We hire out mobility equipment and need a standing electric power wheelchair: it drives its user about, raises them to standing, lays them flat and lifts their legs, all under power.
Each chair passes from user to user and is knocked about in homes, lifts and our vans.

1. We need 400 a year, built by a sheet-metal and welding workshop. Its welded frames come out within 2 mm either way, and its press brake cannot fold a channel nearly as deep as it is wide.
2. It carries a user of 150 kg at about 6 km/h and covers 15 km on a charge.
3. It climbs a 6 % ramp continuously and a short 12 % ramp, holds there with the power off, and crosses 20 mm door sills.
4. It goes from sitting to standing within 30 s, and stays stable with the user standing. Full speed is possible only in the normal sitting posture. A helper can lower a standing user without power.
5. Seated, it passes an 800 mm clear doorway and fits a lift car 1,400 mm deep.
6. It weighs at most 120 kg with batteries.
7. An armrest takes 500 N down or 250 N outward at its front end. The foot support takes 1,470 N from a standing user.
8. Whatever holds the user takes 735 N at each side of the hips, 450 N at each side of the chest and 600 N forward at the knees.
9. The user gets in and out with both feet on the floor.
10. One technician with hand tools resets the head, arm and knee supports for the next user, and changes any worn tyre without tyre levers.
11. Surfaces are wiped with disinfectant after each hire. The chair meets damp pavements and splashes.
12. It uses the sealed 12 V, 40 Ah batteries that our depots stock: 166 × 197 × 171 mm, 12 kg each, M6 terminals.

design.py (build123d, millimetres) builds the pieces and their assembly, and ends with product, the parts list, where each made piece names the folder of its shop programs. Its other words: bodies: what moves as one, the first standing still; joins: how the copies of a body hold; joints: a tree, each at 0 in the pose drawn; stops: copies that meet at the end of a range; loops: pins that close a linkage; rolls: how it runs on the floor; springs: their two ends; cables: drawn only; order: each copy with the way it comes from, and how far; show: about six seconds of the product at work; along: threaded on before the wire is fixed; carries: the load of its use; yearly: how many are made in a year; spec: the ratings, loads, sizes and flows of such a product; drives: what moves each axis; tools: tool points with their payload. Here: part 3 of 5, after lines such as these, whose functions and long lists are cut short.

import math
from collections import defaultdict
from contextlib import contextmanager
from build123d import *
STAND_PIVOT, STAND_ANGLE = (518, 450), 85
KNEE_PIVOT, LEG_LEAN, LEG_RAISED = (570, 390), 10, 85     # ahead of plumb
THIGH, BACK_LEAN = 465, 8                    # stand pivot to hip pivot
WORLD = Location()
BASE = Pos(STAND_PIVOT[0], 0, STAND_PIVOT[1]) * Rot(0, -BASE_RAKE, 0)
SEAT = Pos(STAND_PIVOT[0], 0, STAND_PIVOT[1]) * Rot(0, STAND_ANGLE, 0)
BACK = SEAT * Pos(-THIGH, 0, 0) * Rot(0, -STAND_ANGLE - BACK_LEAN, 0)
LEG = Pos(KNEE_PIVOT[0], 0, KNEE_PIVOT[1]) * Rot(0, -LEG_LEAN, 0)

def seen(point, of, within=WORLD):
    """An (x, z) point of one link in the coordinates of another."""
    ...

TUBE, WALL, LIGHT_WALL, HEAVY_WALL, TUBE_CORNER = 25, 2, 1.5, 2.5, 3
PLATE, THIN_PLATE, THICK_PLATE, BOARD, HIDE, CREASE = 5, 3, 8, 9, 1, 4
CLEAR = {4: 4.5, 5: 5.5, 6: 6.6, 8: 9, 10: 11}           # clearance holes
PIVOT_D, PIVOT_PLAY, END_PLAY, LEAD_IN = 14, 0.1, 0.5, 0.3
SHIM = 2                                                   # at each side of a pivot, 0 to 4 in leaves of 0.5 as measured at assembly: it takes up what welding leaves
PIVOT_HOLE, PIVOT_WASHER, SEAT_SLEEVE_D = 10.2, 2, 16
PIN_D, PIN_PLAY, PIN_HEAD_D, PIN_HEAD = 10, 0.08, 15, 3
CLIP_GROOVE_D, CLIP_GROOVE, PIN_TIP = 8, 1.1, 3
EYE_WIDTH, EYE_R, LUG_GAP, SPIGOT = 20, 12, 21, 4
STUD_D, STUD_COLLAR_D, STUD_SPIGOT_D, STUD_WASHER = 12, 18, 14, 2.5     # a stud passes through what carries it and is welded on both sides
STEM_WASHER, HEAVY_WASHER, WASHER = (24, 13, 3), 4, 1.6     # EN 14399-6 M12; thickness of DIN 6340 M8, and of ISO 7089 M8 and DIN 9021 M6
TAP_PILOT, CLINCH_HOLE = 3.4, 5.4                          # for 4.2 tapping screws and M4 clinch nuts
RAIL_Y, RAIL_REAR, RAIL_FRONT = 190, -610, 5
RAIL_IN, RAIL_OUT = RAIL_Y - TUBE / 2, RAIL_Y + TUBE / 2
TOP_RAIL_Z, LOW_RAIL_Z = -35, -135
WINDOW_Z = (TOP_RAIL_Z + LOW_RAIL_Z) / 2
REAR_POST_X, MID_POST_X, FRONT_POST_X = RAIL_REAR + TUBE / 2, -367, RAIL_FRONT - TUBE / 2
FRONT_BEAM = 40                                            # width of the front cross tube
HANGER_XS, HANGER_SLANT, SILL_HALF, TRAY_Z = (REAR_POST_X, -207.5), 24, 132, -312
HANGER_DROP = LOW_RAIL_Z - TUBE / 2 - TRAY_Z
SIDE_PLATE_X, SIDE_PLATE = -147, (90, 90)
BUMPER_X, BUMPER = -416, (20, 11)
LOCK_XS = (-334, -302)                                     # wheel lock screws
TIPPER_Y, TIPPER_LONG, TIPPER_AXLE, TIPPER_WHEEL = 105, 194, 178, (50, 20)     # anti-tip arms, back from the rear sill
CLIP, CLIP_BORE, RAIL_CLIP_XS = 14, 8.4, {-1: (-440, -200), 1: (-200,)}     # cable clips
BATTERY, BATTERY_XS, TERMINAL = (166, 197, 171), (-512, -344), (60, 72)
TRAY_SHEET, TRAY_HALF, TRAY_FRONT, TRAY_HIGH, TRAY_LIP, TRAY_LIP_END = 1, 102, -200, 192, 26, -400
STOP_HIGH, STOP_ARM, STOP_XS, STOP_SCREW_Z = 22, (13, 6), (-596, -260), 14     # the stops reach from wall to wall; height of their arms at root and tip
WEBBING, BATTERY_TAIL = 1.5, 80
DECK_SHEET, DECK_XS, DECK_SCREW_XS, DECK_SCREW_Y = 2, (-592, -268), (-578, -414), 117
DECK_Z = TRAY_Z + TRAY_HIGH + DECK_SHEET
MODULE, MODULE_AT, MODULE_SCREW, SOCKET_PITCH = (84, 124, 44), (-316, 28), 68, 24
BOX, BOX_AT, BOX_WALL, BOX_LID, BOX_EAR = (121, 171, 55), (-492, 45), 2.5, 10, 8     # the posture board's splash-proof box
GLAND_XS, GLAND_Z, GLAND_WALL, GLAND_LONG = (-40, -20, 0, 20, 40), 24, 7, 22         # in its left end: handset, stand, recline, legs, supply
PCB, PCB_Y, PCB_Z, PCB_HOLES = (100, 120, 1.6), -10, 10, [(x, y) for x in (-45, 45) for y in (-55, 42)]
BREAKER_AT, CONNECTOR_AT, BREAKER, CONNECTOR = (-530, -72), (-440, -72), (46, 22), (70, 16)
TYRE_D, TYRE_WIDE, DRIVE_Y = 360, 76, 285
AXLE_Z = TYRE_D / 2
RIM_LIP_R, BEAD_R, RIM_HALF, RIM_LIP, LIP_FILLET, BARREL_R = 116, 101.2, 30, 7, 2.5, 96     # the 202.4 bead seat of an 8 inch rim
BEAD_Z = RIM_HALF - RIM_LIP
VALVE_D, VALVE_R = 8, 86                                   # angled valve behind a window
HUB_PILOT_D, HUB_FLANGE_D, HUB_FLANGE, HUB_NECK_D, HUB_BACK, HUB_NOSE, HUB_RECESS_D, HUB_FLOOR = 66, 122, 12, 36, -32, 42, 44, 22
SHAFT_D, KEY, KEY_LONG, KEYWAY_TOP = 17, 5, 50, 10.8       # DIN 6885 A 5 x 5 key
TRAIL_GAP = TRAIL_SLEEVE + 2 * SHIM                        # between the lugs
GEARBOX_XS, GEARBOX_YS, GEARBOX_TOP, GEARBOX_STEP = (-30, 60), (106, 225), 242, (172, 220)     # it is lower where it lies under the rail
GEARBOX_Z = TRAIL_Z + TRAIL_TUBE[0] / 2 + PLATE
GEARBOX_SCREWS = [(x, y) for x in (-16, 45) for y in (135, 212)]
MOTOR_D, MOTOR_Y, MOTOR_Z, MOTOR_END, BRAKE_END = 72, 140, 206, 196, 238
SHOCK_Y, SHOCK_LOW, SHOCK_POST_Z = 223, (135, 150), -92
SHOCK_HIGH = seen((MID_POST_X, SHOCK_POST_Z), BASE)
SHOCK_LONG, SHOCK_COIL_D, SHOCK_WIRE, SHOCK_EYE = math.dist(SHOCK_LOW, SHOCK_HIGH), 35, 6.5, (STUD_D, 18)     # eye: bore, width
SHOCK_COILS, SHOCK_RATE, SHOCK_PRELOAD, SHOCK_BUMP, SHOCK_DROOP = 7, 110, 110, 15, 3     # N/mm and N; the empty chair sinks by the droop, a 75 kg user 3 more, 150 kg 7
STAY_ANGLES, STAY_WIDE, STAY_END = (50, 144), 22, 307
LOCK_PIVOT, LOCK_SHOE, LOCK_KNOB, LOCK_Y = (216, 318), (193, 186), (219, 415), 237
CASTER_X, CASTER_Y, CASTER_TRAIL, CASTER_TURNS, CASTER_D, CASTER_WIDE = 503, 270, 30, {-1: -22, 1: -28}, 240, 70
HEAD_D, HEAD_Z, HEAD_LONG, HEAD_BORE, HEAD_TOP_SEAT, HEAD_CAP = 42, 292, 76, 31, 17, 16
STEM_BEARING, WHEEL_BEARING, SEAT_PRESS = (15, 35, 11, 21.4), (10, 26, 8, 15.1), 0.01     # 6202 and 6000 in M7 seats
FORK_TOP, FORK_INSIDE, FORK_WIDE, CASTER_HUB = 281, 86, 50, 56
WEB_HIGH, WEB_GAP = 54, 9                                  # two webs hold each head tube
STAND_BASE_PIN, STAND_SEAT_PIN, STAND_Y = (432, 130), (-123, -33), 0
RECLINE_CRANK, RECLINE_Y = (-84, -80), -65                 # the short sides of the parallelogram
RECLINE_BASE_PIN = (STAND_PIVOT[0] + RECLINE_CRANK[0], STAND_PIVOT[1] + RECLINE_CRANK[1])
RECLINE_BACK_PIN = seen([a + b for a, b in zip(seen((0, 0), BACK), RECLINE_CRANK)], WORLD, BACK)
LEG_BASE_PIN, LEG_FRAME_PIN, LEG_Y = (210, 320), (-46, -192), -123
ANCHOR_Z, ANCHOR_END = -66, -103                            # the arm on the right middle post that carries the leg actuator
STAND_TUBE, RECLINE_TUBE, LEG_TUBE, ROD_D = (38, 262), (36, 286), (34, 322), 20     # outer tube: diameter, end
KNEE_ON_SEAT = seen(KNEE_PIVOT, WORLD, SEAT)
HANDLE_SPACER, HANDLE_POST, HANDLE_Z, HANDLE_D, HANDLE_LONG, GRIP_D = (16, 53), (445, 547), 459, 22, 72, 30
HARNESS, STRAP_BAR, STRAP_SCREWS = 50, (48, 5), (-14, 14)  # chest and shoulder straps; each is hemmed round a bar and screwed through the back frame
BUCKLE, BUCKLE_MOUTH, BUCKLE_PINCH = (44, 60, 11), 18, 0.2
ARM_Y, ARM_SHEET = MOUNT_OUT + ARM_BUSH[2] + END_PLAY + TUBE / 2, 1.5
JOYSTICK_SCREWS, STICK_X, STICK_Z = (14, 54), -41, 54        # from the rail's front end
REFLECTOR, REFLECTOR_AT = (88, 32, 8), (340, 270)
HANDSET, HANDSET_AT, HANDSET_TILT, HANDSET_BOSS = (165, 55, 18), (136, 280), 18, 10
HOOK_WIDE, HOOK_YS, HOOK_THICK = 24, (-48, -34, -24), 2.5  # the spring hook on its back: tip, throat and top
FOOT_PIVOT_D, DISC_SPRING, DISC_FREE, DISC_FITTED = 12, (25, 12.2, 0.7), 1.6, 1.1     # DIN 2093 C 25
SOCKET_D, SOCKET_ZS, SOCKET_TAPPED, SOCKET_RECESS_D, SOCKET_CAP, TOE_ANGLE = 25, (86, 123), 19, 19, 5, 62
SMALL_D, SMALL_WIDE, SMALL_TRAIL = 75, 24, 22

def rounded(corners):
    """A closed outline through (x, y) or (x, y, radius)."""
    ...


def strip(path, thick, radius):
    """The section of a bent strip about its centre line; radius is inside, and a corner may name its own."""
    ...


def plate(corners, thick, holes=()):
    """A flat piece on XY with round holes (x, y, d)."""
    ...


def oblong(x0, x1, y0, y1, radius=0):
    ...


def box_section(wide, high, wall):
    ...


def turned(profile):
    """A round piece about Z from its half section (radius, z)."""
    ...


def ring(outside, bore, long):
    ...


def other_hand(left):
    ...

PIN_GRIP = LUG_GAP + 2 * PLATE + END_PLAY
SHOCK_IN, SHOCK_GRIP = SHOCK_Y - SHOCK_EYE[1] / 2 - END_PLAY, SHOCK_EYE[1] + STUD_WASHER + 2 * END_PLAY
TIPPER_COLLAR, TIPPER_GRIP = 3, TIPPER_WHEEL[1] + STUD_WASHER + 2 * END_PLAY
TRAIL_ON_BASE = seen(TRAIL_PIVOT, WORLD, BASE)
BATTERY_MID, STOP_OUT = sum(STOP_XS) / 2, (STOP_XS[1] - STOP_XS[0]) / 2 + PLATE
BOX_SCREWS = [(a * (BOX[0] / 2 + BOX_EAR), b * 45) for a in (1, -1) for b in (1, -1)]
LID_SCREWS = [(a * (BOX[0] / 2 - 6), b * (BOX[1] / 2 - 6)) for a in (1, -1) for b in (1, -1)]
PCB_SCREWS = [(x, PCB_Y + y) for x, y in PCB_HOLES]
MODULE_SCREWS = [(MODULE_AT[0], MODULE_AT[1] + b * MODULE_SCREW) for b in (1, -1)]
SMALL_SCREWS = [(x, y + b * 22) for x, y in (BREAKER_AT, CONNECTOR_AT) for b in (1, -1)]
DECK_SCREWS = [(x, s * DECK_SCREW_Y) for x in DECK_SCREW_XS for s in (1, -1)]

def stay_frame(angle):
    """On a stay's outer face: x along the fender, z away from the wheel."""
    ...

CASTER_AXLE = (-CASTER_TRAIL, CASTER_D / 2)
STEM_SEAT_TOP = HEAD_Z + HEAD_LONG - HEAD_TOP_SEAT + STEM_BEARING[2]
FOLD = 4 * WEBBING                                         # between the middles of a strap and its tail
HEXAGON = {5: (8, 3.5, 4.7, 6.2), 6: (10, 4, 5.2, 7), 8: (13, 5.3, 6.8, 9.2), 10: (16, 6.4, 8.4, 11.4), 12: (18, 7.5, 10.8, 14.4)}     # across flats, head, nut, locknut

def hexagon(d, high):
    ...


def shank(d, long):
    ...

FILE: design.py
def hex_screw(d, long):
    with BuildPart() as part:
        add([hexagon(d, HEXAGON[d][1]), shank(d, long)])
    return part.part


def round_screw(d, long, head, high, flats, edge=None):
    """Button, pan or cap head with its socket."""
    with BuildPart() as part:
        add([turned([(0, 0), (head / 2, 0), (head / 2, high, edge or 0.8 * high), (0, high)]), shank(d, long)])
        with BuildSketch(Plane.XY.offset(high)):
            RegularPolygon(flats / 2, 6, major_radius=False)
        extrude(amount=-0.6 * high, mode=Mode.SUBTRACT)
    return part.part


def button_screw(d, long):
    return round_screw(d, long, *{4: (7.6, 2.2, 2.5), 5: (9.5, 2.75, 3), 6: (10.5, 3.3, 4)}[d])


def nut(d, kind="lock"):
    flats, _, high, locking = HEXAGON[d]
    with BuildPart() as part:
        add(hexagon(d, 0.8 * d if kind == "dome" else high))
        if kind == "lock":
            add(turned([(0, 1), (0.47 * flats, 1), (0.47 * flats, locking, 1), (0, locking)]))
        if kind == "dome":
            add(turned([(0, 1), (0.475 * flats, 1), (0.475 * flats, 2 * d, 0.45 * flats), (0, 2 * d)]))
        Cylinder(d / 2, 2.4 * d if kind == "dome" else 2 * locking, mode=Mode.SUBTRACT)
    return part.part


def make_e_clip():
    with BuildPart() as part:
        add(ring(16, CLIP_GROOVE_D, 1))
        Box(10, 7, 4, align=(Align.MIN, Align.CENTER, Align.CENTER), mode=Mode.SUBTRACT)
    return part.part


def bearing_inner(bore, outside, wide, shoulder):
    return ring(shoulder, bore, wide)


def bearing_outer(bore, outside, wide, shoulder):
    r, shield, land = outside / 2, shoulder / 2 + 0.3, outside / 2 - 2.5
    return turned([(shield, 0.4), (land, 0.4), (land, 0), (r, 0), (r, wide), (land, wide), (land, wide - 0.4), (shield, wide - 0.4)])


def make_tee_nut():
    return turned([(3, -8), (3.75, -8), (3.75, 0), (9.5, 0), (9.5, 1.3), (3, 1.3)])


def make_clinch_nut():
    return turned([(2, -0.9), (CLINCH_HOLE / 2, -0.9), (CLINCH_HOLE / 2, 0), (3.95, 0), (3.95, 2), (2, 2)])


def make_cable_clip():
    """The cable runs along X."""
    with BuildPart() as part:
        with BuildSketch(Plane.YZ):
            add(rounded([(-CLIP / 2, 0), (CLIP / 2, 0), (CLIP / 2, CLIP, 6), (-CLIP / 2, CLIP, 6)]))
            with Locations((0, CLIP / 2)):
                Circle(CLIP_BORE / 2, mode=Mode.SUBTRACT)
        extrude(amount=CLIP / 2, both=True)
    return part.part


def star_knob(stud):
    with BuildPart() as part:
        with BuildSketch(Plane.XY.offset(10)):
            Circle(15)
            with PolarLocations(17.5, 6):
                Circle(5, mode=Mode.SUBTRACT)
        extrude(amount=9)
        add([turned([(0, 0), (7, 0), (8, 10), (11, 19), (8, 21), (0, 21)]), shank(6, stud)])
    return part.part


def tube_plug(wide, high, wall):
    with BuildPart() as part:
        extrude(rounded(oblong(-wide / 2, wide / 2, -high / 2, high / 2, TUBE_CORNER)), 2.5)
        extrude(box_section(wide - 2 * wall, high - 2 * wall, 2), -6)
    return part.part


RUBBER_GRIP = 0.03                                         # stretch or squeeze of what holds by its own spring


def make_head_tube_cap():
    seat, top = STEM_BEARING[1] / 2 * (1 + RUBBER_GRIP), HEAD_CAP
    return turned([(0, top), (HEAD_D / 2, top, 4), (HEAD_D / 2, 0), (seat, 0), (seat, -5), (seat - 3, -5), (seat - 3, top - 2), (0, top - 2)])


def make_socket_cap():
    r, stem = SOCKET_D / 2, SOCKET_RECESS_D / 2 * (1 + RUBBER_GRIP)
    return turned([(0, SOCKET_CAP), (r, SOCKET_CAP, 4.5), (r, 0), (stem, 0), (stem, -8), (stem - 2, -8), (stem - 2, 2), (0, 2)])


def make_disc_spring():
    """As fitted; its inner edge stands on z = 0."""
    outside, bore, thick = DISC_SPRING
    return turned([(bore / 2, 0), (bore / 2 + 0.5, 0), (outside / 2, DISC_FITTED - thick), (outside / 2, DISC_FITTED), (outside / 2 - 0.5, DISC_FITTED), (bore / 2, thick)])


def make_grip():
    long, bore = HANDLE_LONG - 4, HANDLE_D / 2 * (1 - RUBBER_GRIP)
    return turned([(bore, 0), (GRIP_D / 2, 0), (GRIP_D / 2, long + 5, 5), (0, long + 5), (0, long), (bore, long)])


def make_gland():
    """M12 x 1.5, for cables of 3 to 6.5."""
    with BuildPart() as part:
        with BuildSketch():
            RegularPolygon(15 / 2, 6, major_radius=False)
        extrude(amount=3.5)
        add(turned([(0, -8), (6, -8), (6, 5.5), (8.4, 5.5), (8.4, 16), (6, GLAND_LONG), (0, GLAND_LONG)]))
        Hole(6.5 / 2)
    return part.part


def make_buckle():
    long, wide, thick = BUCKLE
    with BuildPart() as part:
        extrude(rounded(oblong(-long / 2, long / 2, -wide / 2, wide / 2, 5)), thick / 2, both=True)
        with GridLocations(long, 0, 2, 1):
            Box(2 * BUCKLE_MOUTH, HARNESS, FOLD + WEBBING - BUCKLE_PINCH, mode=Mode.SUBTRACT)
        with GridLocations(0, wide, 1, 2):
            Box(14, 5, thick, mode=Mode.SUBTRACT)
    return part.part


def make_reflector():
    with BuildPart() as part:
        with BuildSketch():
            RectangleRounded(*REFLECTOR[:2], 6)
        extrude(amount=REFLECTOR[2])
        chamfer(part.edges().group_by(Axis.Z)[-1], 4)
        with BuildSketch(Plane.XY.offset(REFLECTOR[2])):
            RectangleRounded(REFLECTOR[0] - 16, 10, 3)
        extrude(amount=1.5, taper=40)
    return part.part


# ================================================================ bought units
def make_drive_tyre():
    r, half, lip = TYRE_D / 2, TYRE_WIDE / 2, BEAD_Z
    rib = [(149, half - 0.5), (150, half + 0.3), (152, half), (153, half - 1.2)]
    side = [(BEAD_R, lip, LIP_FILLET), (RIM_LIP_R + 0.5, lip), (RIM_LIP_R + 2, lip + 9, 4), (140, half + 1, 30), *rib, (r - 10, half - 4, 18), (r, 10, 20), (r, 2), (r - 3, 2)]
    with BuildPart() as part:
        add(turned(side + [(p[0], -p[1], *p[2:]) for p in side[::-1]]))
        for s in (1, -1):
            with Locations((0, 0, s * 24)):
                with PolarLocations(r - 2.5, 28, 3 * s):
                    Box(14, 4, 28, rotation=(s * 20, s * -24, 0), mode=Mode.SUBTRACT)
    return part.part


def make_tyre_valve():
    """In the rim's frame: out of the tube through the rim, then outboard."""
    r = VALVE_D / 2 * (1 + RUBBER_GRIP)
    with BuildPart() as part:
        with Locations(Rot(0, -90, 0)):
            add(turned([(0, VALVE_R - 5), (r, VALVE_R - 5), (r, BEAD_R - 0.2), (0, BEAD_R - 0.2)]))
        with Locations((-VALVE_R, 0, 0)):
            add(turned([(0, 0), (3.5, 0), (3.5, 8), (4.5, 8), (4.5, 18, 2), (0, 18)]))
    return part.part


CASTER_RIM_R, CASTER_BEAD_R = 67, 60


def make_caster_tyre():
    r, half, lip = CASTER_D / 2, CASTER_WIDE / 2, CASTER_HUB / 2 - 3
    side = [(CASTER_BEAD_R, lip), (CASTER_RIM_R + 0.5, lip), (CASTER_RIM_R + 2, lip + 6, 3), (90, half + 1, 30), (r - 10, half - 4, 14), (r - 3, 20), (r - 7, 19), (r - 7, 16), (r - 1.5, 16), (r, 1.5), (r - 5, 1.5)]
    with BuildPart() as part:
        add(turned(side + [(p[0], -p[1], *p[2:]) for p in side[::-1]]))
        with PolarLocations(r, 40):
            Box(13, 4, CASTER_WIDE, mode=Mode.SUBTRACT)
    return part.part


def make_caster_hub():
    half, seat = CASTER_HUB / 2, (WHEEL_BEARING[1] - SEAT_PRESS) / 2
    with BuildPart() as part:
        felloe = [(CASTER_BEAD_R - 4, 4), (CASTER_BEAD_R - 1, half), (CASTER_RIM_R, half), (CASTER_RIM_R, half - 3), (CASTER_BEAD_R, half - 3)]
        nave = [(11, half - WHEEL_BEARING[2]), (seat, half - WHEEL_BEARING[2]), (seat, half), (seat + 4, half)]
        add([turned(side + [(r, -z) for r, z in side[::-1]]) for side in (felloe, nave)])
        with PolarLocations((CASTER_BEAD_R + seat) / 2, 6, 15):
            Box(CASTER_BEAD_R - seat - 2, 3, CASTER_HUB - 20)
    return part.part


def make_left_gearmotor():
    (x0, x1), (y0, y1) = GEARBOX_XS, GEARBOX_YS
    with BuildPart() as part:
        extrude(Plane.XZ.offset(-y1) * rounded([(x0, GEARBOX_Z, 4), (x1, GEARBOX_Z, 4), (x1, GEARBOX_TOP, 8), (x0, GEARBOX_TOP, 40)]), y1 - y0)
        extrude(Plane.YZ.offset(x0) * rounded(oblong(GEARBOX_STEP[0], y1, GEARBOX_STEP[1], GEARBOX_TOP)), x1 - x0, mode=Mode.SUBTRACT)
        r = MOTOR_D / 2
        with Locations(Pos(0, MOTOR_Y, MOTOR_Z) * Rot(0, 90, 0)):          # motor, and the brake under its end cover
            add(turned([(0, x1 - 2), (r - 4, x1 - 2), (r - 4, x1 + 4), (r, x1 + 4), (r, MOTOR_END), (r - 3, MOTOR_END), (r - 3, BRAKE_END, 6), (0, BRAKE_END)]))
        with Locations((BRAKE_END - 20, MOTOR_Y, MOTOR_Z - r - 8)):          # freewheel lever
            Box(8, 12, 30)
        with Locations(Pos(0, 0, AXLE_Z) * Rot(-90, 0, 0)):
            add(turned([(0, y1 - 2), (24, y1 - 2), (22, y1 + 18), (0, y1 + 18)]))
            add(turned([(0, y1 - 41), (16, y1 - 41), (16, y1 - 29.9), (11.05, y1 - 29.9), (11.05, y1 + 19), (0, y1 + 19)]), mode=Mode.SUBTRACT)
        with Locations(*[Pos(x, y, GEARBOX_Z) * Rot(180, 0, 0) for x, y in GEARBOX_SCREWS]):
            Hole(8 / 2, 20)
    return part.part


def make_right_gearmotor():
    return other_hand(make_left_gearmotor())


KEY_Z, SHAFT_END = HUB_FLOOR - 2.5 - KEY_LONG / 2, HUB_FLOOR - 1


def make_key():
    with BuildPart() as part:
        with BuildSketch(Plane.YZ.offset(SHAFT_D / 2 - 3)):
            SlotOverall(KEY_LONG, KEY, rotation=90)
        extrude(amount=KEY)
    return part.part


def make_output_shaft():
    inner = GEARBOX_YS[1] - 40.9 - DRIVE_Y
    with BuildPart() as part:
        add(turned([(0, inner), (15.9, inner), (15.9, inner + 10.9), (11, inner + 10.9), (11, HUB_BACK), (SHAFT_D / 2 - 0.01, HUB_BACK), (SHAFT_D / 2 - 0.01, SHAFT_END), (4, SHAFT_END), (4, SHAFT_END - 20), (0, SHAFT_END - 20)]))
        add(Pos(0, 0, KEY_Z) * make_key(), mode=Mode.SUBTRACT)
    return part.part


def between(a, b, y):
    """A frame on pin a whose x points to pin b."""
    return Pos(a[0], y, a[1]) * Rot(0, -math.degrees(math.atan2(b[1] - a[1], b[0] - a[0])), 0)


def eye(reach, bore=PIN_D, wide=EYE_WIDTH):
    """An eye about Y with its tang along X."""
    with BuildPart() as part:
        with BuildSketch(Plane.XZ):
            Circle(EYE_R)
            with Locations((reach / 2, 0)):
                Rectangle(abs(reach), 16)
            Circle(bore / 2, mode=Mode.SUBTRACT)
        extrude(amount=wide / 2, both=True)
    return part.part


def along_x(profile):
    return Rot(0, 90, 0) * turned(profile)


SEATED = Pos(STAND_PIVOT[0], 0, STAND_PIVOT[1])
LYING = SEATED * Pos(-THIGH, 0, 0) * Rot(0, -90, 0)


def leg_length(lean):
    """Of the leg actuator when seated, with the leg so far ahead of plumb."""
    return math.dist(LEG_BASE_PIN, seen(LEG_FRAME_PIN, SEATED * Pos(KNEE_ON_SEAT[0], 0, KNEE_ON_SEAT[1]) * Rot(0, -lean, 0)))


# each actuator: its two pins as drawn, y, and its shortest and longest length
ACTUATORS = {"stand": (STAND_BASE_PIN, seen(STAND_SEAT_PIN, SEAT), STAND_Y, math.dist(STAND_BASE_PIN, seen(STAND_SEAT_PIN, SEATED)), math.dist(STAND_BASE_PIN, seen(STAND_SEAT_PIN, SEAT))),
             "recline": (RECLINE_BASE_PIN, seen(RECLINE_BACK_PIN, BACK), RECLINE_Y, math.dist(RECLINE_BASE_PIN, seen(RECLINE_BACK_PIN, LYING)), THIGH),
             "leg": (LEG_BASE_PIN, seen(LEG_FRAME_PIN, LEG), LEG_Y, math.dist(LEG_BASE_PIN, seen(LEG_FRAME_PIN, LEG)), leg_length(LEG_RAISED))}
NUT_D, NUT_LONG, GLAND, GEAR_XS = 27, 14, 10, (30, 76)


def actuator_case(name, barrel, half, motor, square=False):
    """Eye, gear housing, motor and outer tube; the motor (diameter, offset or reach, end or place along the tube) lies beside the tube or square to it."""
    (d, end), stroke = barrel, ACTUATORS[name][4] - ACTUATORS[name][3]
    with BuildPart() as part:
        add([eye(GEAR_XS[0] + 2), along_x([(0, GEAR_XS[1] - 2), (d / 2, GEAR_XS[1] - 2), (d / 2, end, 3), (0, end)])])
        with BuildSketch(Plane.YZ.offset(GEAR_XS[0])):
            with Locations((0, 0 if square else motor[1] / 2)):
                RectangleRounded(2 * half, 2 * half + (0 if square else motor[1]), half - 6)
        extrude(amount=GEAR_XS[1] - GEAR_XS[0] + 12 * square)
        if square:
            with Locations((motor[2], 0, 0)):
                add(turned([(0, 10), (motor[0] / 2, 10), (motor[0] / 2, motor[1], 9), (0, motor[1])]))
        else:
            add(Pos(0, 0, motor[1]) * along_x([(0, GEAR_XS[1] - 2), (motor[0] / 2, GEAR_XS[1] - 2), (motor[0] / 2, motor[2], 6), (0, motor[2])]))
        floor = end - GLAND - stroke - NUT_LONG
        add(along_x([(0, floor), (NUT_D / 2 + 0.05, floor), (NUT_D / 2 + 0.05, end - GLAND), (ROD_D / 2 + 0.05, end - GLAND), (ROD_D / 2 + 0.05, end + 1), (0, end + 1)]), mode=Mode.SUBTRACT)
    return part.part


STAND_MOTOR = (58, 56, 190)


def make_stand_actuator():
    """By the hexagon on its motor's end a helper winds the seat down without power."""
    with BuildPart() as part:
        add(actuator_case("stand", STAND_TUBE, 30, STAND_MOTOR))
        with BuildSketch(Plane.YZ.offset(STAND_MOTOR[2])):
            with Locations((0, STAND_MOTOR[1])):
                RegularPolygon(10 / 2, 6, major_radius=False)
        extrude(amount=10)
    return part.part


LEG_BARREL_X, LEG_SPIGOT = 230, (31, 25)

def leg_case(keep):
    with BuildPart() as part:
        add(actuator_case("leg", LEG_TUBE, 22, (42, 42, 180)))
        split(bisect_by=Plane.YZ.offset(LEG_BARREL_X), keep=keep)
        with Locations(Pos(LEG_BARREL_X, 0, 0) * Rot(0, -90, 0)):            # the barrel's spigot, or its socket in the housing
            add(ring(LEG_SPIGOT[0], NUT_D + 0.1, LEG_SPIGOT[1]), mode=Mode.ADD if keep == Keep.TOP else Mode.SUBTRACT)
    return part.part


def actuator_rod(name, barrel):
    """From its eye back to the nut."""
    nut_face = barrel[1] - GLAND - ACTUATORS[name][4]
    with BuildPart() as part:
        add([eye(-20), along_x([(0, -18), (ROD_D / 2, -18), (ROD_D / 2, nut_face), (NUT_D / 2, nut_face), (NUT_D / 2, nut_face - NUT_LONG), (0, nut_face - NUT_LONG)])])
    return part.part


SHOCK_SEAT, SHOCK_BODY = 22, 92
SHOCK_GUIDE = SHOCK_BODY - 20


def make_shock_body():
    r, floor = SHOCK_COIL_D / 2, SHOCK_GUIDE - SHOCK_DROOP - 10 - SHOCK_BUMP
    with BuildPart() as part:
        add([eye(18, *SHOCK_EYE), along_x([(0, 16), (r, 16), (r, SHOCK_SEAT), (10.5, SHOCK_SEAT), (10.5, SHOCK_BODY), (0, SHOCK_BODY)])])
        add(along_x([(0, floor), (8.05, floor), (8.05, SHOCK_GUIDE), (5.05, SHOCK_GUIDE), (5.05, SHOCK_BODY + 1), (0, SHOCK_BODY + 1)]), mode=Mode.SUBTRACT)
    return part.part


def make_shock_rod():
    r, piston = SHOCK_COIL_D / 2, SHOCK_GUIDE - SHOCK_DROOP - SHOCK_LONG
    with BuildPart() as part:
        add([eye(-18, *SHOCK_EYE), along_x([(0, -16), (r, -16), (r, -SHOCK_SEAT), (5, -SHOCK_SEAT), (5, piston), (8, piston), (8, piston - 10), (0, piston - 10)])])
    return part.part


def make_shock_spring():
    long, end = SHOCK_LONG - 2 * SHOCK_SEAT, SHOCK_WIRE + 0.5
    with BuildPart() as part:
        with BuildLine():
            coil = Helix((long - end) / SHOCK_COILS, long - end, (SHOCK_COIL_D - SHOCK_WIRE) / 2, (0, 0, end / 2))
        with BuildSketch(Plane(coil @ 0, z_dir=coil % 0)):
            Circle(SHOCK_WIRE / 2 - 0.1)
        sweep(is_frenet=True)
        with Locations((0, 0, 0), (0, 0, long - end)):
            add(ring(SHOCK_COIL_D, SHOCK_COIL_D - 2 * SHOCK_WIRE, end))
    return part.part


LOCK_SCREWS = [seen((x, LOW_RAIL_Z), BASE) for x in LOCK_XS]
LOCK_SHOE_D = 10


def make_left_wheel_lock():
    (x, z), (a, b) = LOCK_PIVOT, LOCK_SCREWS
    with BuildPart() as part:
        with Locations(Plane.XZ.offset(-RAIL_OUT - PLATE)):
            add(plate([(a[0] - 11, a[1] - 13, 4), (b[0] + 8, b[1] - 13, 4), (b[0] + 8, z - 8, 4), (x + 62, z - 2, 8), (x + 62, z + 20, 8), (a[0] - 11, z + 20, 8)], PLATE, [(*p, CLEAR[6]) for p in LOCK_SCREWS]))
        with Locations(Pos(x, 0, z) * Rot(-90, 0, 0)):
            add(turned([(0, RAIL_OUT + 1), (10, RAIL_OUT + 1), (10, LOCK_Y - 0.1), (4, LOCK_Y - 0.1), (4, LOCK_Y + PLATE + 0.1), (7, LOCK_Y + PLATE + 0.1), (7, LOCK_Y + PLATE + 4, 2), (0, LOCK_Y + PLATE + 4)]))
        with Locations(Pos(x + 50, 0, z + 10) * Rot(-90, 0, 0)):             # clamp knob
            add(turned([(0, RAIL_OUT + 1), (6, RAIL_OUT + 1), (6, LOCK_Y - 12), (11, LOCK_Y - 12), (11, LOCK_Y + 14, 6), (0, LOCK_Y + 14)]))
    return part.part


def make_left_lock_lever():
    (x, z), shoe, knob = LOCK_PIVOT, LOCK_SHOE, LOCK_KNOB
    with BuildPart() as part:
        with Locations(Plane.XZ.offset(-LOCK_Y - PLATE)):
            add(plate([(shoe[0] - 8, shoe[1] - 8, 6), (shoe[0] + 7, shoe[1] - 9, 6), (x + 15, z, 20), (knob[0] + 6, knob[1] - 40), (knob[0] - 6, knob[1] - 40), (x - 15, z, 20)], PLATE, [(x, z, 8.1)]))
        with Locations((knob[0], LOCK_Y + PLATE / 2, knob[1])):
            add(turned([(0, -56), (8, -56), (13, 0, 10), (0, 0)]))
        with Locations(Pos(shoe[0], 0, shoe[1]) * Rot(-90, 0, 0)):
            add(turned([(0, LOCK_Y + 1), (LOCK_SHOE_D / 2, LOCK_Y + 1), (LOCK_SHOE_D / 2, DRIVE_Y + 20), (0, DRIVE_Y + 20)]))
    return part.part


def make_right_wheel_lock():
    return other_hand(make_left_wheel_lock())


def make_right_lock_lever():
    return other_hand(make_left_lock_lever())


SMALL_MOUNT, SMALL_CROWN, SMALL_AXLE = SOCKET_ZS[0], SOCKET_ZS[0] - 4.1, (-SMALL_TRAIL, SMALL_D / 2)


def make_small_caster_stem():
    top = SMALL_MOUNT
    return turned([(0, top + 16), (5, top + 16), (5, top), (12, top), (12, top - 4), (5, top - 4), (5, SMALL_CROWN - 2.6), (9, SMALL_CROWN - 2.6), (9, SMALL_CROWN - 5), (0, SMALL_CROWN - 5)])


def make_small_caster_fork():
    half, (x, z) = SMALL_WIDE / 2 + 4, SMALL_AXLE
    with BuildPart() as part:
        extrude(Plane.YZ * strip([(-half, z - 12), (-half, SMALL_CROWN - 1.25), (half, SMALL_CROWN - 1.25), (half, z - 12)], 2.5, 2), 50, both=True)
        extrude(Plane.XZ * rounded([(-20, SMALL_CROWN + 1), (14, SMALL_CROWN + 1), (14, z + 26, 10), (x + 4, z - 13, 8), (x - 14, z - 4, 8)]), 30, both=True, mode=Mode.INTERSECT)
        with Locations((0, 0, SMALL_CROWN)):
            Hole(5.05, 3)
        with Locations(Pos(x, 0, z) * Rot(90, 0, 0)):
            axle = [(0, half), (7, half), (7, SMALL_WIDE / 2 + 0.1), (4, SMALL_WIDE / 2 + 0.1)]
            add(turned(axle + [(r, -y) for r, y in axle[::-1]]))
        for s in (1, -1):                                                    # the axle's head and nut
            with BuildSketch(Plane.XZ.offset(s * half)):
                with Locations(SMALL_AXLE):
                    RegularPolygon(HEXAGON[8][0] / 2, 6, major_radius=False)
            extrude(amount=s * 6)
    return part.part


def make_small_caster_wheel():
    r, half = SMALL_D / 2, SMALL_WIDE / 2
    side = [(4.05, half), (11, half), (11, half - 3), (17, half - 3), (17, half - 1), (20, half - 1), (20, half - 4), (26, half - 4), (26, half), (r, half, 9)]
    with BuildPart() as part:
        add(turned(side + [(p[0], -p[1], *p[2:]) for p in side[::-1]]))
        with PolarLocations(23, 12):
            Box(4, 8, SMALL_WIDE, mode=Mode.SUBTRACT)
    return part.part


def make_tipper_wheel():
    r, half = (size / 2 for size in TIPPER_WHEEL)
    return turned([(STUD_D / 2, half), (r, half, 6), (r, -half, 6), (STUD_D / 2, -half)])


def make_battery():
    with BuildPart() as part:
        extrude(rounded(oblong(-BATTERY[0] / 2, BATTERY[0] / 2, -BATTERY[1] / 2, BATTERY[1] / 2, 6)), BATTERY[2])
        with Locations(*[(TERMINAL[0], s * TERMINAL[1], BATTERY[2]) for s in (1, -1)]):      # M6 terminals under their boots
            Cylinder(9, 22)
    return part.part


def make_power_module():
    long, wide, high = MODULE
    with BuildPart() as part:
        extrude(rounded(oblong(-long / 2, long / 2, -wide / 2, wide / 2, 6)), high)
        add(plate(oblong(-14, 14, -MODULE_SCREW - 8, MODULE_SCREW + 8, 5), 3, [(0, s * MODULE_SCREW, CLEAR[4]) for s in (1, -1)]))
        with Locations((0, 0, high)):
            with GridLocations(0, 12, 1, 9):
                Box(long, 6, 12, mode=Mode.SUBTRACT)
        with Locations((-long / 2, 0, 18)):                                  # keyed sockets: supply, right motor, joystick, accessory, left motor
            with GridLocations(0, SOCKET_PITCH, 1, 5):
                Box(16, 19, 16)
    return part.part


def box_outline():
    return rounded(oblong(-BOX[0] / 2, BOX[0] / 2, -BOX[1] / 2, BOX[1] / 2, 5))


def box_room(left_wall):
    """Inside the walls and the four screw pillars."""
    with BuildSketch() as sketch:
        add(rounded(oblong(BOX_WALL - BOX[0] / 2, BOX[0] / 2 - BOX_WALL, BOX_WALL - BOX[1] / 2, BOX[1] / 2 - left_wall)))
        with Locations(*LID_SCREWS):
            RectangleRounded(11, 11, 2, mode=Mode.SUBTRACT)
    return sketch.sketch


BOX_RIM = BOX[2] - BOX_LID


def make_control_box():
    with BuildPart() as part:
        extrude(box_outline(), BOX_RIM)
        add(plate(oblong(-BOX[0] / 2 - 2 * BOX_EAR, BOX[0] / 2 + 2 * BOX_EAR, -55, 55, 6), 3, [(x, y, CLEAR[4]) for x, y in BOX_SCREWS]))
        extrude(Plane.XY.offset(BOX_WALL) * box_room(GLAND_WALL), BOX_RIM, mode=Mode.SUBTRACT)
        with Locations(*[(x, y, 1) for x, y in PCB_SCREWS]):
            add(turned([(0, 0), (3.5, 0), (3.5, PCB_Z - 1), (1.5, PCB_Z - 1), (1.5, 2), (0, 2)]))
        with Locations(*[(x, y, BOX_RIM) for x, y in LID_SCREWS]):
            Hole(4 / 2, 10)
        with Locations(*[Pos(x, BOX[1] / 2, GLAND_Z) * Rot(-90, 0, 0) for x in GLAND_XS]):
            Hole(12 / 2, GLAND_WALL)
    return part.part


def make_control_box_lid():
    with BuildPart() as part:
        extrude(box_outline(), BOX_LID)
        extrude(box_room(BOX_WALL), BOX_LID - BOX_WALL, mode=Mode.SUBTRACT)
        with Locations(*LID_SCREWS):
            Hole(CLEAR[4] / 2)
    return part.part


def small_unit(long, high):
    """A body 28 wide between two screw ears."""
    with BuildPart() as part:
        extrude(rounded(oblong(-long / 2, long / 2, -14, 14, 3)), high)
        add(plate(oblong(-7, 7, -29, 29, 5), 3, [(0, s * 22, CLEAR[4]) for s in (1, -1)]))
    return part.part


def make_joystick_housing():
    """From the front end of its rail."""
    with BuildPart() as part:
        side = [(-66, 0, 5), (-3, 0, 4), (2, 36, 20), (74, 80, 5), (62, 102, 6), (-16, 52, 20), (-66, 46, 4)]
        extrude(Plane.XZ * rounded(side), 37, both=True)
        chamfer(part.faces().filter_by(Axis.Y).edges(), 3)
        with Locations(Pos(STICK_X, 0, STICK_Z - 7)):
            Cylinder(24, 14)
        for s in (1, -1):                                                    # charging socket and speed wheel, each in an oval recess
            with BuildSketch(Plane.XZ.offset(s * 37)):
                with Locations((-10, 34)):
                    SlotOverall(36, 24, rotation=45)
            extrude(amount=-s * 2, mode=Mode.SUBTRACT)
            with Locations(Pos(-10, -s * 37, 34) * Rot(90, 0, 0)):
                Cylinder(8, 6)
        with Locations(Pos(26, 0, 79) * Rot(0, -32.7, 0)):                   # display and keys
            Box(60, 50, 3, mode=Mode.SUBTRACT)
        for s in (1, -1):                                                    # the seam between its top and its tub
            extrude(Plane.XZ.offset(s * 37) * strip([(-70, 37), (-34, 41), (-16, 46.5), (70, 96)], 1, 10), -s, mode=Mode.SUBTRACT)
        with Locations(Pos(52, 0, 66.5) * Rot(0, 148.5, 0)):                 # the well of a case screw
            Hole(5, 6)
        with Locations(*[Pos(-x, 0, 0) * Rot(180, 0, 0) for x in JOYSTICK_SCREWS]):
            Hole(5 / 2, 13)
    return part.part


def make_joystick_lever():
    folds = [(22, 0), (22, 4), (14, 8), (20, 12), (12, 17), (21, 22), (21, 26), (9, 36)]
    return turned([(0, 0), *folds, (10, 50), (9, 78, 7), (0, 78)])


def make_handset():
    long, wide, thick = HANDSET
    with BuildPart() as part:
        extrude(rounded(oblong(-wide / 2, wide / 2, -long / 2, long / 2, 14)), thick)
        fillet(part.edges().group_by(Axis.Z)[-1], 4)
        with BuildSketch(Plane.XY.offset(thick / 2)):                        # the case's seam
            RectangleRounded(wide, long, 14)
            RectangleRounded(wide - 1.6, long - 1.6, 13.2, mode=Mode.SUBTRACT)
        extrude(amount=0.4, both=True, mode=Mode.SUBTRACT)
        with BuildSketch(Plane.XY.offset(thick)):                            # keypad
            RectangleRounded(wide - 12, long - 20, 12)
        extrude(amount=-1, mode=Mode.SUBTRACT)
        with BuildSketch(Plane.XY.offset(thick - 1)):
            with Locations((0, 18)):
                with GridLocations(20, 25, 2, 4):
                    RectangleRounded(14, 19, 4)
        extrude(amount=1.5)
        with Locations(Pos(0, -long / 2, thick / 2) * Rot(90, 0, 0)):
            add(turned([(0, -1), (6, -1), (3.5, 22), (0, 22)]))
        (tip, throat, top), inside = HOOK_YS, -HANDSET_BOSS - ARM_SHEET
        hook = [(20, 1), (20, -HANDSET_BOSS), (top, -HANDSET_BOSS), (top, inside - HOOK_THICK, 2), (tip, inside - HOOK_THICK), (tip + 3, inside), (throat, inside), (throat, -HANDSET_BOSS), (tip, -HANDSET_BOSS), (tip, 1)]
        extrude(Plane.YZ * rounded(hook), HOOK_WIDE / 2, both=True)
    return part.part


# ================================================================ where each copy stands, in the order of assembly
PLACES, BODIES, JOINS, ORDERS = defaultdict(list), defaultdict(list), [], [[]]
SIDES = {-1: "right", 1: "left"}
X, Y, Z = Vector(1, 0, 0), Vector(0, 1, 0), Vector(0, 0, 1)


def spot(frame, x, y, z, axis=Z, x_dir=None):
    return frame * Location(Plane(origin=(x, y, z), x_dir=x_dir, z_dir=axis))


def flank(frame, side, y, thick, x=0, z=0):
    """For a plate drawn in side view that lies from y outward on that side."""
    return spot(frame, x, y + thick if side > 0 else -y, z, -Y, X)


def point(frame, x=0, y=0, z=0):
    return [round(v, 3) for v in (frame * Pos(x, y, z)).position]


def put(piece, body, place):
    PLACES[piece].append(place)
    BODIES[body].append(f"{piece}-{len(PLACES[piece])}")
    return BODIES[body][-1]


def step(copies, frame=None, way=None, travel=60, **words):
    """The copies come from that side of the frame."""
    ORDERS[-1].append({"put": copies, **words})
    if way is not None:
        ORDERS[-1][-1].update({"from": [round(v, 5) for v in (frame * Pos(way)).position - frame.position], "travel": travel})


def weave(copies, frame, *moves):
    """The copies come in by these moves in the frame, listed from their place outward."""
    step(copies, path=[[round(v, 3) for v in (frame * Pos(move)).position - frame.position] for move in moves])


def join(copy, how, *others):
    JOINS.extend([copy, other, how] for other in others)


def fit(piece, body, place, frame=None, way=None, travel=60, **joins):
    """Puts one copy and joins it; a way without a frame is along its own axes."""
    copy = put(piece, body, place)
    step([copy], frame or place, way, travel)
    for how, others in joins.items():
        join(copy, how, *others)
    return copy


def drive_in(piece, body, *places, travel=60):
    """Screws, nuts and washers, each along its own axis. A steel screw without a locknut gets medium threadlocker, which is no join here."""
    return [fit(piece, body, place, way=Z, travel=travel) for place in places]


@contextmanager
def group(name, frame=None, way=None, travel=60, **words):
    """What is built aside; with a way, it then goes in."""
    ORDERS.append([])
    yield
    steps = ORDERS.pop()
    ORDERS[-1].append({"group": name, "steps": steps})
    if way is not None:
        step(["@" + name], frame, way, travel, **words)


def bearing(name, place, inner_body, outer_body, seat):
    rings = [put(f"{name} inner ring", inner_body, place), put(f"{name} outer ring", outer_body, place)]
    step(rings, place, Z)
    join(rings[1], "press", seat)


def pivot_screw(piece, body, frame, side, at, outer, inner, washers=True):
    """A screw from outside that clamps what lies between y = outer and y = inner."""
    for y, way, last, travel in ((outer, side, piece, outer - inner + 24), (inner, -side, "Locknut M10", 24)):
        place = spot(frame, at[0], side * y, at[1], way * Y)
        if washers:
            drive_in("Washer M10", body, place, travel=24)
        drive_in(last, body, place * Pos(0, 0, PIVOT_WASHER * washers), travel=travel)


def clip(body, frame, at, y, side, way=X):
    fit("E-clip", body, spot(frame, at[0], y, at[1], side * Y, -way), way=-X, travel=20)


def retain(body, frame, at, end, side):
    """Washer and clip on a stud whose journal ends at y = end."""
    drive_in("Washer M12", body, spot(frame, at[0], side * (end - STUD_WASHER), at[1], side * Y), travel=9)
    clip(body, frame, at, side * end, side)


def strap_end(place, body="back", screw="Button screw M6x45", travel=60):
    """The bar goes into the hem; place lies on what the strap is screwed to, with x along the bar."""
    fit("Strap bar", body, place * Pos(0, 0, WEBBING), way=X)
    for piece, z in (("Wide washer M6", 0), (screw, WASHER)):
        drive_in(piece, body, *[place * Pos(x, 0, 2 * WEBBING + STRAP_BAR[1] + z) for x in STRAP_SCREWS], travel=travel)


def shimmed(body, frame, at, y, way, side_way):
    """A pivot's shims slide in on the face at y, and its sleeve comes through the bush onto them."""
    place = spot(frame, at[0], y, at[1], way * Y)
    fit("Shim pack M10", body, place, frame, side_way, 40)
    drive_in("Pivot sleeve", body, place * Pos(0, 0, SHIM), travel=16)


def clevis_pin(body, frame, at, y, side, way):
    drive_in("Clevis pin", body, spot(frame, at[0], y + side * (LUG_GAP / 2 + PLATE), at[1], side * Y), travel=38)
    clip(body, frame, at, y + side * (LUG_GAP / 2 + PLATE - PIN_GRIP), -side, way)


def lug_pair(piece, body, frame, y, way, on):
    return [fit(piece, body, spot(frame, 0, y + offset, 0, -Y, X), frame, way, weld=on) for offset in (-LUG_GAP / 2, LUG_GAP / 2 + PLATE)]


def upholster(name, body, frame, screws):
    """Board, tee nuts, foam and cover."""
    board = fit(f"{name} board", body, frame)
    for x, y in screws:
        fit("Tee nut", body, frame * Pos(x, y, BOARD), way=Z, press=[board])
    foam = fit(f"{name} foam", body, frame, way=Z, glue=[board])
    fit(f"{name} cover", body, frame, way=Z, travel=140, glue=[foam])


def actuator(name, frame, way, travel):
    a, b, y, *_ = ACTUATORS[name]
    parts = [put(f"{name.title()} actuator", f"{name} actuator", between(a, b, y)), put(f"{name.title()} rod", f"{name} rod", between(a, b, y) * Pos(math.dist(a, b), 0, 0))]
    if name == "leg":
        parts.append(put("Leg barrel", "leg actuator", between(a, b, y)))
        join(parts[-1], "press", parts[0])
    step(parts, frame, way, travel)


# ---- base frame, MIG welded
top_rails, low_rails, posts, head_tubes, pivot_lugs = {}, {}, {}, {}, {}
sills = [fit("Sill", "base", spot(BASE, HANGER_XS[0], 0, TRAY_Z - TUBE / 2, Z, Y))]
tray = [fit(f"{hand.title()} tray half", "base", BASE * Pos(0, 0, TRAY_Z), way=Z, weld=sills) for hand in SIDES.values()]
join(tray[0], "weld", tray[1])
sills.append(fit("Sill", "base", spot(BASE, HANGER_XS[1], 0, TRAY_Z - TUBE / 2, Z, Y), BASE, -Z, weld=tray))
for x, out in zip(STOP_XS, (-1, 1)):
    fit("Battery stop", "base", spot(BASE, x, 0, TRAY_Z + TRAY_SHEET, out * X, out * Y), BASE, Z, 220, weld=tray)
for s in SIDES:
    reach = HANGER_DROP / 2 * math.tan(math.radians(HANGER_SLANT))
    slant = Vector(0, s * math.sin(math.radians(HANGER_SLANT)), math.cos(math.radians(HANGER_SLANT)))
    hangers = [fit("Hanger", "base", spot(BASE, x, s * (RAIL_Y - reach), TRAY_Z + HANGER_DROP / 2, s * X, slant), BASE, s * Y, weld=[sill]) for x, sill in zip(HANGER_XS, sills)]
    low_rails[s] = fit("Lower rail", "base", spot(BASE, 0, s * RAIL_Y, LOW_RAIL_Z, s * Y, X), BASE, Z, weld=hangers)
    posts[s] = [fit(piece, "base", spot(BASE, x, s * RAIL_Y, WINDOW_Z, -X, Z), BASE, Z, weld=[low_rails[s]]) for piece, x in (("Post", REAR_POST_X), ("Shock post", MID_POST_X), ("Post", FRONT_POST_X))]
    top_rails[s] = fit("Top rail", "base", BASE * Pos(0, s * RAIL_Y, TOP_RAIL_Z), way=Z, weld=posts[s])
TIPPERS = {s: BASE * Pos(HANGER_XS[0] - TUBE / 2, s * TIPPER_Y, TRAY_Z - TUBE / 2) for s in SIDES}
tipper_arms = {s: fit("Tipper arm", "base", TIPPERS[s], way=-X, weld=sills[:1]) for s in SIDES}
fit("Rear cross tube", "base", spot(BASE, REAR_POST_X, 0, TOP_RAIL_Z, Z, Y), BASE, Z, weld=top_rails.values())
beam = fit("Front beam", "base", spot(BASE, RAIL_FRONT - FRONT_BEAM / 2, 0, TOP_RAIL_Z, Z, Y), BASE, Z, weld=top_rails.values())
lug_pair("Cradle", "base", BASE, STAND_Y, Vector(1, 0, -1), [beam, sills[1]])
lug_pair("Recline lug", "base", BASE, RECLINE_Y, -Z, [beam])
anchor = fit("Leg anchor arm", "base", spot(BASE, MID_POST_X, 0, ANCHOR_Z, Z, Y), BASE, Y, weld=[posts[-1][1]])
lug_pair("Leg anchor lug", "base", BASE, LEG_Y, Vector(1, 0, -1), [anchor])
for s, hand in SIDES.items():
    out = dict(frame=BASE, way=s * Y)
    pivot_lugs[s] = fit("Pivot lug", "base", flank(BASE, s, RAIL_OUT, PLATE), **out, weld=[top_rails[s], posts[s][2], low_rails[s]])
    for way, y in ((s, RAIL_Y + TRAIL_GAP / 2), (-s, RAIL_Y - TRAIL_GAP / 2 - PLATE)):
        stub = fit("Trailing stub", "base", spot(BASE, TRAIL_ON_BASE[0], s * RAIL_Y, LOW_RAIL_Z, Z, way * Y), BASE, way * Y, 10, weld=[low_rails[s]])
        fit("Trailing lug", "base", flank(BASE, s, y, PLATE), BASE, way * Y, 8, weld=[stub])
    fit("Tipper axle", "base", spot(TIPPERS[s], -TIPPER_AXLE, s * (TUBE / 2 + TIPPER_COLLAR), 0, -s * Y), **out, weld=[tipper_arms[s]])
    fit("Side plate", "base", flank(BASE, s, RAIL_OUT, WALL, SIDE_PLATE_X, WINDOW_Z), **out, weld=[top_rails[s], low_rails[s]])
    fit("Upper shock stud", "base", spot(WORLD, SHOCK_HIGH[0], s * SHOCK_IN, SHOCK_HIGH[1], -s * Y), **out, weld=[posts[s][1]])
    fit("Front stay", "base", spot(stay_frame(STAY_ANGLES[0]), 0, 0, -THIN_PLATE, Z, s * X), **out, weld=[posts[s][1]])
    fit(f"{hand.title()} rear stay", "base", stay_frame(STAY_ANGLES[1]), **out, weld=[posts[s][0]])
    webs = [fit("Caster web", "base", spot(WORLD, CASTER_X + s * x, 0, HEAD_Z + 15, s * X, s * Y), **out, weld=[pivot_lugs[s]]) for x in (-WEB_GAP / 2 - PLATE, WEB_GAP / 2)]
    head_tubes[s] = fit("Head tube", "base", Pos(CASTER_X, s * CASTER_Y, HEAD_Z), **out, weld=webs)

# ---- bushes, plugs, bumpers, clips, anti-tip wheels
fit("Tube plug", "base", spot(BASE, MID_POST_X, ANCHOR_END, ANCHOR_Z, Y, X), way=Z, travel=20, press=[anchor])
for s in SIDES:
    fit("Pivot bush", "base", spot(BASE, 0, s * (RAIL_OUT + PLATE), 0, s * Y), way=Z, travel=20, press=[pivot_lugs[s]])
    for plug, rail, z in (("Light tube plug", top_rails[s], TOP_RAIL_Z), ("Tube plug", low_rails[s], LOW_RAIL_Z)):
        for x, way in ((RAIL_REAR, -X), (RAIL_FRONT, X)):
            fit(plug, "base", spot(BASE, x, s * RAIL_Y, z, way, Y), way=Z, travel=20, press=[rail])
    for sill, x in zip(sills, HANGER_XS):
        fit("Tube plug", "base", spot(BASE, x, s * SILL_HALF, TRAY_Z - TUBE / 2, s * Y, X), way=Z, travel=20, press=[sill])
    fit("Bumper", "base", spot(BASE, BUMPER_X, s * RAIL_Y, TOP_RAIL_Z + TUBE / 2, -Z), way=-Z, glue=[top_rails[s]])
    for x in RAIL_CLIP_XS[s]:
        fit("Cable clip", "base", spot(BASE, x, s * RAIL_IN, TOP_RAIL_Z, -s * Y, X), way=Z, glue=[top_rails[s]])
    for x in DECK_SCREW_XS:
        fit("Clinch nut", "base", spot(BASE, x, s * DECK_SCREW_Y, TRAY_Z + TRAY_HIGH - TRAY_SHEET, -Z), way=Z, travel=20, press=[tray[s > 0]])
    fit("Light tube plug", "base", spot(TIPPERS[s], -TIPPER_LONG, 0, 0, -X, Y), way=Z, press=[tipper_arms[s]])
    fit("Tipper wheel", f"{SIDES[s]} anti-tip wheel", spot(TIPPERS[s], -TIPPER_AXLE, s * (TUBE / 2 + TIPPER_COLLAR + END_PLAY + TIPPER_WHEEL[1] / 2), 0, s * Y), way=Z)
    retain("base", TIPPERS[s], (-TIPPER_AXLE, 0), TUBE / 2 + TIPPER_COLLAR + TIPPER_GRIP, s)

# ---- front casters
CASTERS = {s: Pos(CASTER_X, s * CASTER_Y, 0) * Rot(0, 0, CASTER_TURNS[s]) for s in SIDES}
for s, hand in SIDES.items():
    fork_body, wheel_body, at = f"{hand} fork", f"{hand} front wheel", CASTERS[s]
    axle = spot(at, CASTER_AXLE[0], 0, CASTER_AXLE[1], s * Y, X)
    bearing("Stem bearing", spot(at, 0, 0, HEAD_Z + STEM_BEARING[2], -Z), fork_body, "base", head_tubes[s])
    with group(f"{hand} caster", WORLD, -Z, 100):
        fork = fit("Fork", fork_body, at)
        fit("Caster guard", fork_body, at, way=-X, travel=100, weld=[fork])
        fit("Stem", fork_body, spot(at, 0, 0, FORK_TOP - PLATE, -Z), way=Z, travel=100, press=[fork])
        drive_in("Stem collar", fork_body, at * Pos(0, 0, FORK_TOP), travel=100)
        with group(f"{hand} front wheel", at, Vector(0.3, 0, -1), 200):
            hub = put("Caster hub", wheel_body, axle)
            step([hub, put("Caster tyre", wheel_body, axle)])
            bearing("Wheel bearing", axle * Pos(0, 0, CASTER_HUB / 2 - WHEEL_BEARING[2]), fork_body, wheel_body, hub)
            fit("Hub spacer", fork_body, axle * Pos(0, 0, WHEEL_BEARING[2] - CASTER_HUB / 2), way=-Z)
            bearing("Wheel bearing", spot(axle, 0, 0, WHEEL_BEARING[2] - CASTER_HUB / 2, -Z), fork_body, wheel_body, hub)
            drive_in("Axle spacer", fork_body, *[spot(axle, 0, 0, way * CASTER_HUB / 2, way * Z) for way in (1, -1)])
        drive_in("Screw M10x110", fork_body, axle * Pos(0, 0, FORK_INSIDE / 2 + PLATE), travel=130)
        drive_in("Locknut M10", fork_body, spot(axle, 0, 0, -FORK_INSIDE / 2 - PLATE, -Z))
    drive_in("Stem spacer", fork_body, at * Pos(0, 0, HEAD_Z + STEM_BEARING[2]), travel=80)
    bearing("Stem bearing", at * Pos(0, 0, STEM_SEAT_TOP - STEM_BEARING[2]), fork_body, "base", head_tubes[s])
    drive_in("Hardened washer M12", fork_body, at * Pos(0, 0, STEM_SEAT_TOP))
    drive_in("Locknut M12", fork_body, at * Pos(0, 0, STEM_SEAT_TOP + STEM_WASHER[2]))
    fit("Head tube cap", "base", at * Pos(0, 0, HEAD_Z + HEAD_LONG), way=Z, press=[head_tubes[s]])

# ---- wheel locks, leg actuator, batteries and electronics
for s, hand in SIDES.items():
    step([put(f"{hand.title()} wheel lock", "base", WORLD), put(f"{hand.title()} lock lever", f"{hand} lock lever", WORLD)], WORLD, s * Y, 120)
    for x, z in LOCK_SCREWS:
        drive_in("Button screw M6x16", "base", spot(WORLD, x, s * (RAIL_OUT - WALL), z, -s * Y), travel=42)
        drive_in("Locknut M6", "base", spot(WORLD, x, s * (RAIL_OUT + PLATE), z, s * Y), travel=12)
actuator("leg", between(*ACTUATORS["leg"][:3]), X, 30)
clevis_pin("base", WORLD, LEG_BASE_PIN, LEG_Y, 1, -Z)
TRAY_FLOOR = BASE * Pos(0, 0, TRAY_Z + TRAY_SHEET)
BATTERIES = [TRAY_FLOOR * Pos(x, 0, 0) * Rot(0, 0, turn) for x, turn in zip(BATTERY_XS, (180, 0))]
for place in BATTERIES:
    battery = put("Battery", "base", place)
    weave([battery], BASE, (15 * (place is BATTERIES[0]), 0, 0.5), (0, 0, 400))
    join(battery, "rests", *tray)
battery_buckle = fit("Buckle", "base", TRAY_FLOOR * Pos(BATTERY_MID, 0, BATTERY[2] + BUCKLE[2] / 2), way=Z)
for turn in (0, 180):
    half = TRAY_FLOOR * Pos(BATTERY_MID, 0, 0) * Rot(0, 0, turn)
    fit("Battery strap", "base", half, way=X, travel=30, clamp=[battery_buckle])
    strap_end(spot(half, STOP_OUT, 0, STOP_SCREW_Z, X, Y), "base", "Button screw M6x14", 24)
DECK = BASE * Pos(0, 0, DECK_Z)
CONTROL_BOX = DECK * Pos(*BOX_AT, 0)
with group("electronics"):
    fit("Deck", "base", DECK * Pos(0, 0, -DECK_SHEET))
    fit("Control box", "base", CONTROL_BOX, way=Z)
    for piece, at in (("Power module", MODULE_AT), ("Breaker", BREAKER_AT), ("Supply connector", CONNECTOR_AT)):
        fit(piece, "base", DECK * Pos(*at, 0), way=Z)
    drive_in("Tapping screw 4.2x9.5", "base", *[CONTROL_BOX * Pos(x, y, 3) for x, y in BOX_SCREWS], *[DECK * Pos(x, y, 3) for x, y in MODULE_SCREWS + SMALL_SCREWS])
    drive_in("Cable gland", "base", *[spot(CONTROL_BOX, x, BOX[1] / 2, GLAND_Z, Y, Z) for x in GLAND_XS])
    fit("Posture board", "base", CONTROL_BOX * Pos(0, PCB_Y, PCB_Z), way=Z)
    drive_in("Screw M3x6", "base", *[CONTROL_BOX * Pos(x, y, PCB_Z + PCB[2]) for x, y in PCB_SCREWS])
weave(["@electronics"], BASE, (0, 0, 8), (15, 0, 0), (0, 0, 300))
drive_in("Button screw M4x6", "base", *[DECK * Pos(x, y, 0) for x, y in DECK_SCREWS], travel=20)
# The leads go through the glands as bare ends, and are screwed into the board's terminals from above before the lid goes on.
fit("Control box lid", "base", CONTROL_BOX * Pos(0, 0, BOX_RIM), way=Z)
drive_in("Button screw M4x16", "base", *[CONTROL_BOX * Pos(x, y, BOX[2]) for x, y in LID_SCREWS], travel=20)

# ---- trailing arms, gearmotors, shocks, drive wheels, fenders
WHEELS = {s: spot(WORLD, 0, s * DRIVE_Y, AXLE_Z, s * Y, X) for s in SIDES}
SHOCKS = {s: between(SHOCK_HIGH, SHOCK_LOW, s * SHOCK_Y) for s in SIDES}
drive_units = {}
